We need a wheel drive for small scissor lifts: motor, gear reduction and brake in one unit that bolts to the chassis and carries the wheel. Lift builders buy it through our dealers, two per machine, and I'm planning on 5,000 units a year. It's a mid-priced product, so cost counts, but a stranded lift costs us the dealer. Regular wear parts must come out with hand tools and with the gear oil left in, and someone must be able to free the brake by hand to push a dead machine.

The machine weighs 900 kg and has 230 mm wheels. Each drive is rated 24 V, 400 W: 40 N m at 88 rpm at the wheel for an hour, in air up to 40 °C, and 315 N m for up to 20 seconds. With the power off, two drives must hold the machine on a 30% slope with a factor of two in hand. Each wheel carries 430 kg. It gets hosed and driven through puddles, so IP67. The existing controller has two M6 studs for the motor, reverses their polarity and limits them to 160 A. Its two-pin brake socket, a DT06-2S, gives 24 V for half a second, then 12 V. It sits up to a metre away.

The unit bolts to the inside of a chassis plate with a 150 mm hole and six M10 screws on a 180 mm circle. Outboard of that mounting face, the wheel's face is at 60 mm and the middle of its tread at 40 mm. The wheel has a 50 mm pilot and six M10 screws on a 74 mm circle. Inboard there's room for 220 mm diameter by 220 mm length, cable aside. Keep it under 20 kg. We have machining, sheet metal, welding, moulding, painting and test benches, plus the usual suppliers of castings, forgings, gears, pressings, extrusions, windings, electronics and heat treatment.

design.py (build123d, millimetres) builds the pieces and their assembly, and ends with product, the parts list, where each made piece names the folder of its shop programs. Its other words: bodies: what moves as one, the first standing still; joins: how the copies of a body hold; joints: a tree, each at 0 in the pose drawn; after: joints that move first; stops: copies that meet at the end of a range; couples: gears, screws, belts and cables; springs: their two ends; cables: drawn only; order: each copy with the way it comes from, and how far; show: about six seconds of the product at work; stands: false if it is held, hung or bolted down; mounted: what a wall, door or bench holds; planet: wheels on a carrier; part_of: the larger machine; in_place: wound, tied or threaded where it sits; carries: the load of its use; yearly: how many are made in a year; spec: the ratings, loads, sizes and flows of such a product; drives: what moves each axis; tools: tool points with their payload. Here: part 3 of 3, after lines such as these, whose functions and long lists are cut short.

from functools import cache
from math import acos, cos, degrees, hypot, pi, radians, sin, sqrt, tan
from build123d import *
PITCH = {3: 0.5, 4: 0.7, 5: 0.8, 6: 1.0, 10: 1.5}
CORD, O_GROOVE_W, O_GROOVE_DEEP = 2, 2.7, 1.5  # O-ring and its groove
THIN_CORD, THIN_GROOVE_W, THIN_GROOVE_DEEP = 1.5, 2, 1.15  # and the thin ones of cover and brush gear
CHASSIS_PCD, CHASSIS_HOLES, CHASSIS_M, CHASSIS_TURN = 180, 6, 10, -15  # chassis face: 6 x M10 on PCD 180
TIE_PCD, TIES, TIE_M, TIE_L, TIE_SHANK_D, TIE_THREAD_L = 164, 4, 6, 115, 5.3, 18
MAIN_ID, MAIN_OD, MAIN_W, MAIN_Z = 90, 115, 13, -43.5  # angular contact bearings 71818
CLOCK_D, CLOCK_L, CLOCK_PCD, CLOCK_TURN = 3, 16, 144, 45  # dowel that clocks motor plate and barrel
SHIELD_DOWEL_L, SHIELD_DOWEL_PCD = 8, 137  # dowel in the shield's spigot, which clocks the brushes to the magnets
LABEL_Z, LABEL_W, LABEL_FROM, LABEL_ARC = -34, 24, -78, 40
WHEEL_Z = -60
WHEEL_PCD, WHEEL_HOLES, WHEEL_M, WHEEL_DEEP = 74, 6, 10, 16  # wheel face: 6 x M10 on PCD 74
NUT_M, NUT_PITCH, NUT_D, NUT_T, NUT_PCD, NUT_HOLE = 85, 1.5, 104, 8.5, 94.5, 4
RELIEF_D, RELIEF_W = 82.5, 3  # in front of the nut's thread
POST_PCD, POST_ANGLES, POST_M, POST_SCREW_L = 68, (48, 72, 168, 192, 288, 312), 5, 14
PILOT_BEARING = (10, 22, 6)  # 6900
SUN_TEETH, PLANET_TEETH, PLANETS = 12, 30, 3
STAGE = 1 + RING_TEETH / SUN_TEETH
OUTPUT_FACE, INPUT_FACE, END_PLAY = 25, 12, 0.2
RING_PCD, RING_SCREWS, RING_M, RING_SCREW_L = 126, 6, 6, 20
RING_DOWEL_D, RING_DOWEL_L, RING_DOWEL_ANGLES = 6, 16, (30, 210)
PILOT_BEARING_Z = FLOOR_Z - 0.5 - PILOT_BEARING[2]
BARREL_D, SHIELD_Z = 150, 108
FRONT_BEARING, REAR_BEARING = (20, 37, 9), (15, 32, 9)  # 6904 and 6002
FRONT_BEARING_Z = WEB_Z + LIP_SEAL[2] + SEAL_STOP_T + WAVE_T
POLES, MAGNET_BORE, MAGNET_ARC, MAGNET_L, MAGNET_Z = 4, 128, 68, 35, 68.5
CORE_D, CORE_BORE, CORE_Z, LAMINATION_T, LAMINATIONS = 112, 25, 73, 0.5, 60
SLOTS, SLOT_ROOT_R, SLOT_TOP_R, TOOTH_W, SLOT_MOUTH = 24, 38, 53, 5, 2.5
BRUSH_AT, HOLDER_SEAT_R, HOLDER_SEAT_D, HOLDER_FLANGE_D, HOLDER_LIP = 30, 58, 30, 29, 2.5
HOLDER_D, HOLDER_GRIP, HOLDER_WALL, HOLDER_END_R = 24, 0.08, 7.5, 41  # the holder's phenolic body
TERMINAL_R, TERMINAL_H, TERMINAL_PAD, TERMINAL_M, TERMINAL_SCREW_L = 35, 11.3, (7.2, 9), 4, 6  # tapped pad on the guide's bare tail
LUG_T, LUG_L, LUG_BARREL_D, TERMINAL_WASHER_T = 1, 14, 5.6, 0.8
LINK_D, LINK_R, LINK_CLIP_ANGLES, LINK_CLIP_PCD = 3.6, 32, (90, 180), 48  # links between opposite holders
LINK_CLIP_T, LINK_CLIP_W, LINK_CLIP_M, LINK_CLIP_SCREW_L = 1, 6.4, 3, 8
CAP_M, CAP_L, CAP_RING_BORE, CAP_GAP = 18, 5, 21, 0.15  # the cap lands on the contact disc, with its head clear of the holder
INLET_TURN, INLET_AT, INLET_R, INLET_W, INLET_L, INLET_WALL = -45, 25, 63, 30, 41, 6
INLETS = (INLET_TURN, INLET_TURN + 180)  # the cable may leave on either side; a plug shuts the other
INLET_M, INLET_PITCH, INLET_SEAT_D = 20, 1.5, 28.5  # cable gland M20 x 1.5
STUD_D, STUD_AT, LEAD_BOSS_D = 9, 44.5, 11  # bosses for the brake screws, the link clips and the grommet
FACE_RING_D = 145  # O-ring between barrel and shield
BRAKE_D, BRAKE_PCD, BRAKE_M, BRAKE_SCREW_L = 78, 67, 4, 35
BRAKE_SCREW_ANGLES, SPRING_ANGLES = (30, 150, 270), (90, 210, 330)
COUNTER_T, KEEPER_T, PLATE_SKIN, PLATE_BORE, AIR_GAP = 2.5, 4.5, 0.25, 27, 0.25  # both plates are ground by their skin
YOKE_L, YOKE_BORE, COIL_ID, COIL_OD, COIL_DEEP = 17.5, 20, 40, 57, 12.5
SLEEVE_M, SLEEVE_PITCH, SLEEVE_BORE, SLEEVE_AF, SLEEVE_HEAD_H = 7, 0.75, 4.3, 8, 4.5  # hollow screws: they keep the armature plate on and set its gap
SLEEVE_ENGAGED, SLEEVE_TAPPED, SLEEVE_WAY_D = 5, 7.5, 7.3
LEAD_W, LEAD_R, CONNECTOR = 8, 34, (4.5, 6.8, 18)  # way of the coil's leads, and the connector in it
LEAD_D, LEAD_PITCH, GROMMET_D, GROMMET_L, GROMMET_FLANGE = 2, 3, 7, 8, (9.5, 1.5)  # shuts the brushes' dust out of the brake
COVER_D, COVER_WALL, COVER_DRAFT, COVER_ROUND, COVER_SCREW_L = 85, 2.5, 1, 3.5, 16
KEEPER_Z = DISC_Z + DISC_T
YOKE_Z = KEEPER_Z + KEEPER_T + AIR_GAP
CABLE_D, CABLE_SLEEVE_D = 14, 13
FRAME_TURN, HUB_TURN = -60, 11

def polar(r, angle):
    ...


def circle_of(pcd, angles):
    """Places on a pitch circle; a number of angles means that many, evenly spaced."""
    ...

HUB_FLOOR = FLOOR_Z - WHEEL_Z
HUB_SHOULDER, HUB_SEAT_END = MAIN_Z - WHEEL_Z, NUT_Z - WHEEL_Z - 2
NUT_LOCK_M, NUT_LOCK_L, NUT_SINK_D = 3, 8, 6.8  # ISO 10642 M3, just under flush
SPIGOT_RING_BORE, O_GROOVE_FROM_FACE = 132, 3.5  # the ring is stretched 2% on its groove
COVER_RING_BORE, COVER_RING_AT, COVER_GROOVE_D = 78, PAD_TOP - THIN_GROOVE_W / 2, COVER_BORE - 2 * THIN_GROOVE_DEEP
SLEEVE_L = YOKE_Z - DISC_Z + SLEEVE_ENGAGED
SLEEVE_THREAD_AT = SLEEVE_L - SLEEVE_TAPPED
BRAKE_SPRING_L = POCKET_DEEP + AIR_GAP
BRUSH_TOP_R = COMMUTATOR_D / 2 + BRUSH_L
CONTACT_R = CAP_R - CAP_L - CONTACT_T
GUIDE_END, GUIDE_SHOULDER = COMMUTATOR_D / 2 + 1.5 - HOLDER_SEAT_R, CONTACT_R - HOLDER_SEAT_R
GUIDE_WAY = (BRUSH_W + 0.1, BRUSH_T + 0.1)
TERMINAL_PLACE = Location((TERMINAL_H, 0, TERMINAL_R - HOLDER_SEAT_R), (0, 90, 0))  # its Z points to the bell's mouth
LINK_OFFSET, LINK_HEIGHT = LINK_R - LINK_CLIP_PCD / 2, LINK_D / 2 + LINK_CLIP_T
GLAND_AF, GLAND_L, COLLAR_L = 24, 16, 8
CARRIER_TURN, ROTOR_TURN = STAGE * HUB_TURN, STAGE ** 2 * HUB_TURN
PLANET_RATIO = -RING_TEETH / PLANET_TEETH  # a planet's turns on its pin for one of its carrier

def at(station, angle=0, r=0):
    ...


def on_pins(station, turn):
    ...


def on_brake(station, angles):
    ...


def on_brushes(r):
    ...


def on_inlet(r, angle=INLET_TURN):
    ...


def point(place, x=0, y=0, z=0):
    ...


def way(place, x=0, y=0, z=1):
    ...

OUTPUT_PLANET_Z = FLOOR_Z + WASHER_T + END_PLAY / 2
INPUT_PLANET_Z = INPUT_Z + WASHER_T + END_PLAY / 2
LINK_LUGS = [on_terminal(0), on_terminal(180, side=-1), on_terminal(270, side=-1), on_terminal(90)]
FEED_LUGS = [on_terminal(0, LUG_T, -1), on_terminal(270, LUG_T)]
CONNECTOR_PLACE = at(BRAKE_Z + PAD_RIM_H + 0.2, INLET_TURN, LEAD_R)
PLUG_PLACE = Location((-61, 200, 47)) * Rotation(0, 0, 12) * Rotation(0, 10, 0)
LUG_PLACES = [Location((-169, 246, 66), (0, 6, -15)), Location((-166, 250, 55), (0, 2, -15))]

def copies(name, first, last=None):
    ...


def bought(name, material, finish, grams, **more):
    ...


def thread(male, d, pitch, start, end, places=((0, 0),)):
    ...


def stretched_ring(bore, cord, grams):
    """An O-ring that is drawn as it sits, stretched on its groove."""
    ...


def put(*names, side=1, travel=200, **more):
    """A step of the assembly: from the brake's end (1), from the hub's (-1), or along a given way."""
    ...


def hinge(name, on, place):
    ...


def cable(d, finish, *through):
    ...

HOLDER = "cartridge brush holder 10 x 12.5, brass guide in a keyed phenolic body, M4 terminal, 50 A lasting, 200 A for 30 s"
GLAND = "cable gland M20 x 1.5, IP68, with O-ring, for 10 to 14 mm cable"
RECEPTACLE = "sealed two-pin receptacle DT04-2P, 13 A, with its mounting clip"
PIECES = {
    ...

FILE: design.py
    "Bearing snap ring": bought("circlip DIN 472 32 x 1.2", "spring steel", "blackened steel", 2.2, flexible=True),
    "Wave spring": bought("wave spring washer 32 x 36.6, free height 2.8, 90 N at 1", "spring steel", "steel", 0.8),
    "Cross pin": bought("spring pin ISO 8752 3 x 18", "spring steel", "blackened steel", 0.6),
    "Key": bought("parallel key DIN 6885 A 4 x 4 x 10", "steel C45", "steel", 1.2),
    "Spigot O-ring": stretched_ring(SPIGOT_RING_BORE, CORD, 2.4),
    "Cover O-ring": stretched_ring(COVER_RING_BORE, THIN_CORD, 0.8),
    "Shield O-ring": {"bought": f"ORING {FACE_RING_D - CORD}x{CORD}", "material": "rubber FKM"},
    "Holder O-ring": {"bought": f"ORING {HOLDER_D}x{THIN_CORD}", "material": "rubber FKM"},
    "Cap O-ring": {"bought": f"ORING {CAP_RING_BORE}x{THIN_CORD}", "material": "rubber FKM"},
    "Lead grommet": bought("silicone two-wire sealing grommet for a 7 mm hole and 2 mm wires", "silicone", "black rubber", 0.4),
    "Lock screw": {"bought": f"ISO10642 M{NUT_LOCK_M}x{NUT_LOCK_L}"},
    "Terminal screw": {"bought": f"ISO7380 M{TERMINAL_M}x{TERMINAL_SCREW_L}", "finish": "zinc steel"},
    "Terminal washer": {"bought": f"ISO7089 M{TERMINAL_M}", "finish": "zinc steel"},
    "Clip screw": {"bought": f"ISO7380 M{LINK_CLIP_M}x{LINK_CLIP_SCREW_L}", "finish": "zinc steel"},
    "Ring screw": {"bought": f"ISO4762 M{RING_M}x{RING_SCREW_L}"},
    "Cage screw": {"bought": f"ISO10642 M{POST_M}x{POST_SCREW_L}"},
    "Brake screw": {"bought": f"ISO4762 M{BRAKE_M}x{BRAKE_SCREW_L}"},
    "Cover screw": {"bought": f"ISO7380 M{BRAKE_M}x{COVER_SCREW_L}", "finish": "zinc steel"},
    "Sealing washer": bought("aluminium sealing washer DIN 7603 A 4 x 8", "aluminium 1050-H14", "aluminium", 0.1),
    "Tie bolt": bought(f"hexagon through bolt M{TIE_M} x {TIE_L}, 8.8, rolled thread", "steel", "zinc steel", 23,
                       **thread(True, TIE_M, PITCH[TIE_M], TIE_THREAD_L - TIE_L, -TIE_L)),
    "Tie washer": {"bought": f"ISO7089 M{TIE_M}", "finish": "zinc steel"},
    "Ring dowel": {"bought": f"ISO2338 {RING_DOWEL_D}x{RING_DOWEL_L}"},
    "Clocking dowel": {"bought": f"ISO2338 {CLOCK_D}x{CLOCK_L}"},
    "Shield dowel": {"bought": f"ISO2338 {CLOCK_D}x{SHIELD_DOWEL_L}"},
    "Magnet": bought("samarium-cobalt arc magnet, remanence 1.0 T, R64 x R69 x 35, 68 degrees", "samarium-cobalt", "steel", 113),
    "Armature winding": bought("enamelled copper magnet wire 1.5 mm, class H: motor winding 24 V 400 W, duty S2 60 min", "copper", "copper", 820),
    "Slot liner": bought("aramid slot insulation paper 0.3 mm, class H, cut and folded from the roll", "aramid paper", "#d9c9a0 plastic", 0.3),
    "Slot wedge": bought("glass-epoxy slot wedge strip 8.7 x 1.5, class H, cut to length", "FR4", "#b9a85c plastic", 0.6),
    "Commutator": bought("moulded commutator, 24 bars, 44 x 18 x 20", "copper", "copper", 125),
    "Brush holder": bought(HOLDER, "brass C260", "brass", 24, threads=[
        *thread(False, CAP_M, 1, HOLDER_LIP, GUIDE_SHOULDER)["threads"],
        {"male": False, "d": TERMINAL_M, "pitch": PITCH[TERMINAL_M], "from": point(TERMINAL_PLACE), "to": point(TERMINAL_PLACE, z=GUIDE_WAY[0] / 2 - TERMINAL_H)}]),
    "Holder body": bought(HOLDER, "bakelite", "#26292c plastic", 7),
    "Brush": bought("copper-graphite motor brush 10 x 12.5 x 21 with shunt", "graphite", "dark grey", 9),
    "Contact disc": bought("brass contact disc 16.8 x 1, sold on the brush's shunt", "brass C260", "brass", 1.9),
    "Terminal lug": bought("tinned copper ring lug M4, 4 to 6 mm2", "copper", "zinc steel", 1.5),
    "Link clip": bought("P-clip for 3.6 mm cable, heat-stabilised nylon", "PA6-GF30", "white plastic", 0.3),
    "Brush cap": bought("phenolic brush cap M18 x 1", "bakelite", "#26292c plastic", 4, **thread(True, CAP_M, 1, 0, -CAP_L)),
    "Cable gland": bought(GLAND, "brass C360", "chrome", 30, **thread(True, INLET_M, INLET_PITCH, 0, -INLET_WALL)),
    "Blanking plug": bought("blanking plug M20 x 1.5, IP68, with O-ring", "brass C360", "chrome", 22, **thread(True, INLET_M, INLET_PITCH, 0, -INLET_WALL)),
    "Gland collar": bought(GLAND, "silicone", "#f2622a rubber", 1),
    "Friction disc": bought("holding brake friction disc 57 mm, ground linings on both sides, friction 0.4, for a 22 hexagon", "phenolic laminate", "#5a5046 plastic", 24),
    "Brake coil": bought("potted brake coil 24 V 20 ohm, class H, held at 12 V 7 W", "copper", "copper", 85),
    "Coil connector": bought(f"keyed two-pin wire-to-wire connector, {LEAD_PITCH} mm pitch, 3 A, for 0.75 mm2 cores, plug and socket", "PA6-GF30", "white plastic", 0.6),
    "Ring lug": bought("tinned copper ring lug M6, 6 mm2", "copper", "zinc steel", 2),
    "Brake plug": bought(RECEPTACLE, "PA6-GF30", "grey plastic", 7),
    "Plug clip": bought(RECEPTACLE, "PA6-GF30", "#3c4246 plastic", 2),
}
PIECES["Output hub"] |= thread(True, NUT_M, NUT_PITCH, HUB_FLOOR, HUB_SEAT_END + RELIEF_W)
PIECES["Bearing nut"] |= thread(False, NUT_M, NUT_PITCH, 0, NUT_T)
PIECES["Brake sleeve"] |= thread(True, SLEEVE_M, SLEEVE_PITCH, SLEEVE_L, SLEEVE_THREAD_AT)
PIECES["Magnet body"] |= thread(False, SLEEVE_M, SLEEVE_PITCH, 0, SLEEVE_TAPPED, circle_of(BRAKE_PCD, BRAKE_SCREW_ANGLES))
PIECES["Magnet clip"] |= {"flexible": True}

# Supply: the vehicle's 24 V battery, through its fuse, stop contactor and reversing controller, which are not part of the unit.
#   Armature, 24 V, up to 33 A rated, 160 A peak for up to 20 s: ring lugs, red and black 6 mm2 cores, lugs screwed to brush holders 1 and 4;
#     4 mm2 links, clipped to the end wall, take half of it on to holders 3 and 2. Each cap clamps a brush's contact disc on its holder,
#     and the shunt carries the current from there to the brush.
#     The rating is for short-time duty, S2 60 min: the case warms by 50 to 70 K in that hour. The controller limits current and time.
#   Brake coil, from the controller's brake output, which has the coil's suppressor: 24 V, 1.2 A for half a second to pull in, then 12 V, 0.6 A, 7 W
#     to hold. Two-pin plug, two 0.75 mm2 cores, a grommet in the end wall, a connector under the cover, and the coil's own leads.
#   The stop button opens both circuits, and the springs apply the brake. There is no encoder, sensor, fan or board.
SHIELD = at(SHIELD_Z)
INLET = at(SHIELD_Z, INLET_TURN)
OUT_OF_INLET = way(INLET, 1, 0, 0)
SHEATH_END, SHEATH_WAY = [-26, 204, 45], [-0.95, 0.3, 0]
LOOPS = [
    [-23, 127, 234], [11, 115, 273], [61, 100, 279], [108, 96, 253], [136, 105, 208], [143, 123, 158], [132, 147, 111], [104, 166, 71],
    [57, 171, 47], [4, 176, 42], [-42, 180, 67], [-68, 165, 111], [-76, 141, 159], [-55, 123, 204], [-16, 111, 239], [35, 106, 256],
    [88, 110, 252], [133, 117, 224], [158, 122, 177], [151, 129, 125], [116, 143, 88], [69, 160, 69], [23, 182, 51]]
SLEEVE_FROM = 22  # the point of the cable's way at which its sheath ends and a shrunk sleeve goes on
LINK_SWING = (42, 40, 28.5)  # radius, angle from the clip, and z of the bow that a link makes between two holders


def in_shield(r, angle, z):
    return point(SHIELD, *polar(r, angle), z)


def at_lug(place, arriving=False):
    """Where a lead leaves the barrel of a terminal lug, or ends in it."""
    return point(place, 0, LUG_L, LUG_T - LUG_BARREL_D / 2), way(place, 0, -1 if arriving else 1, 0)

def link(finish, first, last, clip_angle, turn, over):
    """From lug to lug, through its clip behind the holder between them; turn: its way round; over: how far it stands out where the two links cross."""
    clip = at(SHIELD_Z + STUD_AT - LINK_HEIGHT, clip_angle, LINK_R)
    through = [(point(clip, 0, side * turn * LINK_CLIP_W / 2), way(clip, 0, turn, 0)) for side in (-1, 1)]
    r, angle, z = LINK_SWING
    return cable(LINK_D, finish, at_lug(first), in_shield(r, clip_angle - turn * angle, z), *through,
                 in_shield(r + over, clip_angle + turn * angle, z + over), at_lug(last, arriving=True))


def shunt(place):
    """From the brush through its spring to the contact disc."""
    return cable(2.2, "copper", (point(place, z=BRUSH_TOP_R), way(place)), (point(place, z=CONTACT_R), way(place)))


def in_sheath(across, up):
    """The way of a core, or of the sheath itself, from the inside of the gland to the sheath's free end."""
    centre = [Vector(p) for p in (point(on_inlet(INLET_R)), *LOOPS, SHEATH_END)]
    sideways = [Vector(0, 1, 0).cross(after - before).normalized() for before, after in zip(centre, centre[2:])]
    return [*[(point(INLET, r, across, INLET_AT + up), OUT_OF_INLET) for r in (INLET_R - INLET_WALL, INLET_R + GLAND_L + COLLAR_L)],
            *[[round(v, 1) for v in p + side * across + Vector(0, up, 0)] for p, side in zip(centre[1:], sideways)],
            ([SHEATH_END[0], SHEATH_END[1] - up, SHEATH_END[2] + across], SHEATH_WAY)]


def into(place, across=0):
    """Where a lead ends in a lug or the plug."""
    return point(place, 0, across), way(place, -1, 0, 0)


def coil_lead(side):
    """From the coil along the magnet body's slot to the connector."""
    return cable(1.6, "red plastic", (point(INLET, COIL_OD / 2 - 0.1, side, YOKE_Z - SHIELD_Z + COIL_DEEP - 1.5), OUT_OF_INLET),
                 (point(CONNECTOR_PLACE, 0, side, CONNECTOR[2]), [0, -1, 0]))


def brake_core(side):
    """From the connector through the shield's end wall and the sheath to the plug."""
    return cable(LEAD_D, "red plastic", (point(CONNECTOR_PLACE, 0, side), [0, -1, 0]), (point(INLET, LEAD_R, side, STUD_AT - 2), [0, -1, 0]),
                 point(INLET, LEAD_R + 5, side, INLET_AT + 7.5), *in_sheath(side, 4), into(PLUG_PLACE, 2 * side))


before, seam, after = (Vector(p) for p in in_sheath(0, 0)[SLEEVE_FROM - 1:SLEEVE_FROM + 2])
SEAM = (list(seam), [round(v, 3) for v in (after - before).normalized()])
CABLES = [
    cable(CABLE_D, "black rubber", *in_sheath(0, 0)[:SLEEVE_FROM], SEAM),
    cable(CABLE_SLEEVE_D, "black rubber", SEAM, *in_sheath(0, 0)[SLEEVE_FROM + 1:]),
    cable(4.6, "red plastic", at_lug(FEED_LUGS[0]), *in_sheath(2.5, -1), [-95, 224, 53], into(LUG_PLACES[0])),
    cable(4.6, "black plastic", at_lug(FEED_LUGS[1]), *in_sheath(-2.5, -1), [-95, 225, 48], into(LUG_PLACES[1])),
    link("red plastic", *LINK_LUGS[:2], LINK_CLIP_ANGLES[0], 1, 2.5),
    link("black plastic", *LINK_LUGS[2:], LINK_CLIP_ANGLES[1], -1, -2.5),
    *[shunt(place) for place in on_brushes(0)],
    *[lead(side * LEAD_PITCH / 2) for lead in (coil_lead, brake_core) for side in (1, -1)],
]

OUTPUT_PLANETS, INPUT_PLANETS = ([f"{stage} planet {k + 1}" for k in range(PLANETS)] for stage in ("output", "input"))
OUTWARD = [way(place) for place in on_brushes(0)]
CROSS_WAY = way(at(0, ROTOR_TURN), 1, 0, 0)

product = {
    "name": "Coaxial wheel drive with 24 V motor, planetary reducer and brake",
    "yearly": 5000,
    "pieces": PIECES,
    # The thrust washers and needle cages float on their pins, the friction disc slides on its hexagon and the brushes in their holders;
    # each is listed with what carries it
    "bodies": {
        "frame": ["Gear housing-1"],
        "wheel": ["Output hub-1", "Plug ring-1", "Oil plug-1", "Bearing nut-1", *copies("Lock screw", 2), *copies("Main bearing inner", 2),
                  *copies("Output pin", PLANETS), *copies("Thrust washer", 6), "Cage plate-1", *copies("Cage screw", 6), "Pilot bearing outer-1"],
        "carrier": ["Input carrier-1", "Output sun-1", "Pilot bearing inner-1", "Sun retaining ring-1", *copies("Input pin", PLANETS),
                    *copies("Thrust washer", 7, 12), "Thrust plate-1", *copies("Pin retaining ring", PLANETS)],
        "rotor": ["Motor shaft-1", "Input sun-1", "Cross pin-1", *copies("Lamination", LAMINATIONS), "Armature winding-1", "Commutator-1",
                  *copies("End insulator", 2), *copies("Slot liner", SLOTS), *copies("Slot wedge", SLOTS),
                  "Front bearing inner-1", "Rear bearing inner-1", "Key-1", "Brake hub-1", "Shaft retaining ring-1", "Friction disc-1"],
        **{name: [f"Output planet-{k}", f"Needle bearing-{k}", f"Needle bearing-{PLANETS + k}"] for k, name in enumerate(OUTPUT_PLANETS, 1)},
        **{name: [f"Input planet-{k}", f"Needle bearing-{2 * PLANETS + k}"] for k, name in enumerate(INPUT_PLANETS, 1)},
        "brake": ["Armature plate-1"],
    },
    # Seals, the grommet, dowels and the spring pin are sold oversize, and are drawn at their holes' size
    "joins": [
        ["Label-1", "Gear housing-1", "glue"], ["Main seal-1", "Gear housing-1", "press"], ["Shaft seal-1", "Motor plate-1", "press"],
        *[[ring, "Gear housing-1", "press"] for ring in copies("Main bearing outer", 2) + copies("Ring dowel", 2)],
        *[[part, "Output hub-1", "press"] for part in copies("Main bearing inner", 2) + copies("Output pin", PLANETS) + ["Pilot bearing outer-1"]],
        *[[pin, "Input carrier-1", "press"] for pin in copies("Input pin", PLANETS)],
        ["Clocking dowel-1", "Barrel-1", "press"],
        *[[part, "End shield-1", "press"] for part in ["Rear bearing outer-1", "Shield dowel-1", "Lead grommet-1", *copies("Holder body", POLES)]],
        *[[part, "Motor shaft-1", "press"] for part in ["Input sun-1", "Cross pin-1", "Commutator-1", "Front bearing inner-1", "Rear bearing inner-1",
                                                        *copies("Lamination", LAMINATIONS)]],
        ["Armature winding-1", "Commutator-1", "weld"],  # the wires are fused into the risers
        *[[part, "Armature winding-1", "glue"] for part in copies("Slot liner", SLOTS) + copies("Slot wedge", SLOTS)],  # by the impregnating varnish
        ["End insulator-1", "Lamination-1", "glue"], ["End insulator-2", f"Lamination-{LAMINATIONS}", "glue"],
        *[[magnet, "Barrel-1", "glue"] for magnet in copies("Magnet", POLES)],
        # The clips wedge the magnets apart and against the barrel, and are set in the same adhesive while it is wet
        *[[clip, f"Magnet-{k % POLES + 1}", "glue"] for n, clip in enumerate(copies("Magnet clip", POLES)) for k in (n, n + 1)],
        ["Brake coil-1", "Magnet body-1", "glue"],  # the coil is potted in its groove
    ],
    "joints": [
        {**hinge("wheel", "frame", at(MAIN_Z + MAIN_W)), "after": {"brake": AIR_GAP}},
        hinge("carrier", "frame", at(PILOT_BEARING_Z + PILOT_BEARING[2] / 2)),  # its pilot runs in the hub, and its planets centre its other end
        hinge("rotor", "frame", at(FRONT_BEARING_Z + FRONT_BEARING[2] / 2)),
        *[hinge(name, "wheel", place) for name, place in zip(OUTPUT_PLANETS, on_pins(OUTPUT_PLANET_Z + OUTPUT_FACE / 2, HUB_TURN))],
        *[hinge(name, "carrier", place) for name, place in zip(INPUT_PLANETS, on_pins(INPUT_PLANET_Z + INPUT_FACE / 2, CARRIER_TURN))],
        {"name": "brake", "type": "slide", "on": "frame", "moves": "brake", "at": point(at(KEEPER_Z)), "axis": [0, 1, 0], "range": [0, AIR_GAP]},
    ],
    "stops": [{"joint": "brake", "at": 0, "between": ["Armature plate-1", "Friction disc-1"]},
              {"joint": "brake", "at": AIR_GAP, "between": ["Armature plate-1", "Magnet body-1"]}],
    "couples": [
        *[{"follows": name, "drive": "wheel", "ratio": PLANET_RATIO, "between": [f"Output planet-{k}", "Ring gear-1"], "planet": True}
          for k, name in enumerate(OUTPUT_PLANETS, 1)],
        {"follows": "carrier", "drive": "wheel", "ratio": STAGE, "between": ["Output sun-1", "Output planet-1"], "planet": True},
        *[{"follows": name, "drive": "carrier", "ratio": PLANET_RATIO, "between": [f"Input planet-{k}", "Ring gear-1"], "planet": True}
          for k, name in enumerate(INPUT_PLANETS, 1)],
        {"follows": "rotor", "drive": "carrier", "ratio": STAGE, "between": ["Input sun-1", "Input planet-1"], "planet": True},
    ],
    "springs": [{"copy": f"Brake spring-{k}", "from": ["brake", point(place)], "to": ["frame", point(place, z=BRAKE_SPRING_L)]}
                for k, place in enumerate(on_brake(YOKE_Z - AIR_GAP, SPRING_ANGLES), 1)],
    "drives": [{"joint": "wheel", "by": ["Magnet-1", "Armature winding-1"], "rated": 40, "peak": 315, "speed": 526, "brake": True}],
    "tools": [{"on": "Output hub-1", "at": point(at(WHEEL_Z)), "payload_kg": 430}],
    "cables": CABLES,
    # Every screw takes thread locker, and the tie bolts 3.5 N m; the steps name neither
    "order": [
        {"put": ["Gear housing-1"]},
        put("Main bearing outer-1", "Main bearing inner-1", side=-1),
        {"group": "hub", "steps": [
            {"put": ["Output hub-1"]},
            put("Pilot bearing outer-1", "Pilot bearing inner-1"),
            put(copies("Output pin", PLANETS))]},
        put("@hub", side=-1),
        put("Main bearing outer-2", "Main bearing inner-2"),
        put("Bearing nut-1"),  # drawn up until the bare hub drags 0.2 N m, which is 1 kN of preload whatever the rib and the fits are
        put(copies("Lock screw", 2)),  # they pinch the thread, and leave the nut where it was set
        put("Main seal-1", side=-1),
        put(copies("Ring dowel", 2)),
        put("Ring gear-1"),
        put(copies("Ring screw", RING_SCREWS)),
        # Each gear goes into mesh alone and in view
        put(copies("Thrust washer", 3)),
        put(copies("Needle bearing", 3)),
        put(copies("Needle bearing", 4, 6)),
        *[put(planet) for planet in copies("Output planet", PLANETS)],
        put("Output sun-1"),
        put(copies("Thrust washer", 4, 6)),
        put("Cage plate-1"),
        put(copies("Cage screw", 6)),
        {"group": "carrier", "steps": [{"put": ["Input carrier-1"]}, put(copies("Input pin", PLANETS))]},
        put("@carrier"),
        put("Sun retaining ring-1"),
        put(copies("Thrust washer", 7, 9)),
        put(copies("Needle bearing", 7, 9)),
        *[put(planet) for planet in copies("Input planet", PLANETS)],
        put(copies("Thrust washer", 10, 12)),
        put("Thrust plate-1"),
        put(copies("Pin retaining ring", PLANETS)),
        # The motor is wired, closed and sealed on the bench, and goes on as one unit
        {"group": "motor", "steps": [
            {"put": ["End shield-1"]},
            put("Rear bearing outer-1", "Rear bearing inner-1", side=-1),
            put("Bearing snap ring-1", side=-1),
            put("Lead grommet-1", "Shield dowel-1", side=-1),
            put(copies("Link clip", 2), side=-1),
            put(copies("Clip screw", 2), side=-1),
            *[step for k, outward in enumerate(OUTWARD, 1) for step in (
                {"group": f"holder {k}", "steps": [{"put": [f"Brush holder-{k}", f"Holder body-{k}"]},
                                                   put(f"Holder O-ring-{k}", side=[-v for v in outward], travel=40)]},
                put(f"@holder {k}", side=outward, travel=60))],
            put("Cable gland-1", "Gland collar-1", side=way(on_inlet(0)), travel=40),
            put("Blanking plug-1", side=way(on_inlet(0, INLETS[1])), travel=40),
            put(copies("Terminal lug", 4), side=-1),
            put(copies("Terminal lug", 5, 6), copies("Terminal washer", 2), side=-1),
            put(copies("Terminal screw", POLES), side=-1),
            put("Shield O-ring-1", side=-1),
            {"group": "armature", "steps": [
                {"put": ["Motor shaft-1"]},
                # The die stacks the sheets peg in pit, so that the core leaves the press as one pack
                {"group": "core", "steps": [{"put": ["Lamination-1"]}, *[put(sheet, travel=10) for sheet in copies("Lamination", 2, LAMINATIONS)]]},
                put("@core", side=-1, travel=80),
                put("End insulator-1", side=-1),
                put("End insulator-2"),
                put(copies("Slot liner", SLOTS), side=-1, travel=60),
                put("Commutator-1"),  # the press's nest takes a slot of the core, and its ram a gap between two bars
                put("Input sun-1", side=-1),
                put("Cross pin-1", side=CROSS_WAY, travel=30),
                {"put": ["Armature winding-1"], "in_place": "wound"},
                put(copies("Slot wedge", SLOTS), side=-1, travel=60),  # then fused, varnished and balanced, and the commutator skimmed
                put("Front bearing outer-1", "Front bearing inner-1", side=-1)]},
            put("@armature", side=-1),
            {"group": "field", "steps": [
                {"put": ["Barrel-1"]},
                put(copies("Magnet", POLES)),  # down to their shoulder, on a mandrel that is keyed to the barrel's notch
                put(copies("Magnet clip", POLES)),
                put("Clocking dowel-1", side=-1)]},
            put("@field", side=-1),  # over a brass tube that fills the air gap, and is drawn out at the open front
            put("Wave spring-1", side=-1),
            {"group": "front end", "steps": [{"put": ["Motor plate-1"]}, put("Spigot O-ring-1", side=-1), put("Spigot O-ring-2")]},
            put("@front end", side=-1),
            put("Shaft seal-1", side=-1)]},  # last, with both bearings holding the shaft, over a fitting sleeve that covers the sun's teeth
        put("@motor"),  # the cup leads it over the ring gear, and the hub is turned until the sun drops in
        put(copies("Tie washer", TIES)),
        put(copies("Tie bolt", TIES)),
        *[put(f"{part}-{k}", side=outward, travel=60) for k, outward in enumerate(OUTWARD, 1)
          for part in ("Brush", "Brush spring", "Contact disc", "Cap O-ring", "Brush cap")],
        put("Key-1", side=CROSS_WAY, travel=4) | {"path": [[4 * v for v in CROSS_WAY], [0, 40, 0]]},
        put("Brake hub-1"),
        put("Shaft retaining ring-1"),
        put("Counter plate-1"),
        put("Friction disc-1"),
        # Built with its pole face up; the sleeves then hold plate and springs captive, and are turned to set the gap, again as the linings wear
        {"group": "brake magnet", "steps": [
            {"put": ["Magnet body-1"]},
            put("Brake coil-1", side=-1),
            put(copies("Brake spring", 3), side=-1),
            put("Armature plate-1", side=-1),
            put(copies("Brake sleeve", 3), side=-1)]},
        put("@brake magnet"),
        put(copies("Brake screw", 3)),
        put("Coil connector-1", side=OUT_OF_INLET, travel=30),
        put("Cover O-ring-1"),
        put("Brake cover-1"),
        put(copies("Sealing washer", 2)),
        put(copies("Cover screw", 2)),
        put("Plug ring-1", side=-1),
        put("Oil plug-1", side=-1),  # after 0.15 l of gear oil, which is no piece
        put("Label-1", side=way(at(0, LABEL_FROM + LABEL_ARC / 2), 1, 0, 0), travel=40),
        *[put(f"Ring lug-{k}", side=way(place, -1, 0, 0), travel=30) for k, place in enumerate(LUG_PLACES, 1)],
        put("Brake plug-1", "Plug clip-1", side=way(PLUG_PLACE, -1, 0, 0), travel=30),
    ],
    "show": [{"move": {"brake": AIR_GAP}, "seconds": 0.4}, {"move": {"wheel": 360}, "seconds": 3}, {"move": {"wheel": 0}, "seconds": 2.4},
             {"move": {"brake": 0}, "seconds": 0.4}],
    "stands": False,
    "mounted": ["Gear housing-1"],
    "part_of": "scissor lift",
    "carries": [{"on": ["Output hub-1"], "newtons": 4300, "way": [0, 0, 1]}],
    "spec": {"grams": 18000,
             "volts": 24, "watts": 400, "ip": 67,
             "mates": [["Output hub-1", f"PCD {WHEEL_PCD}"], ["Gear housing-1", f"PCD {CHASSIS_PCD}"]],
             "loads": [{"joint": "wheel", "newton_metres": 400}]},  # where the brake slips; the motor's peak is less
}
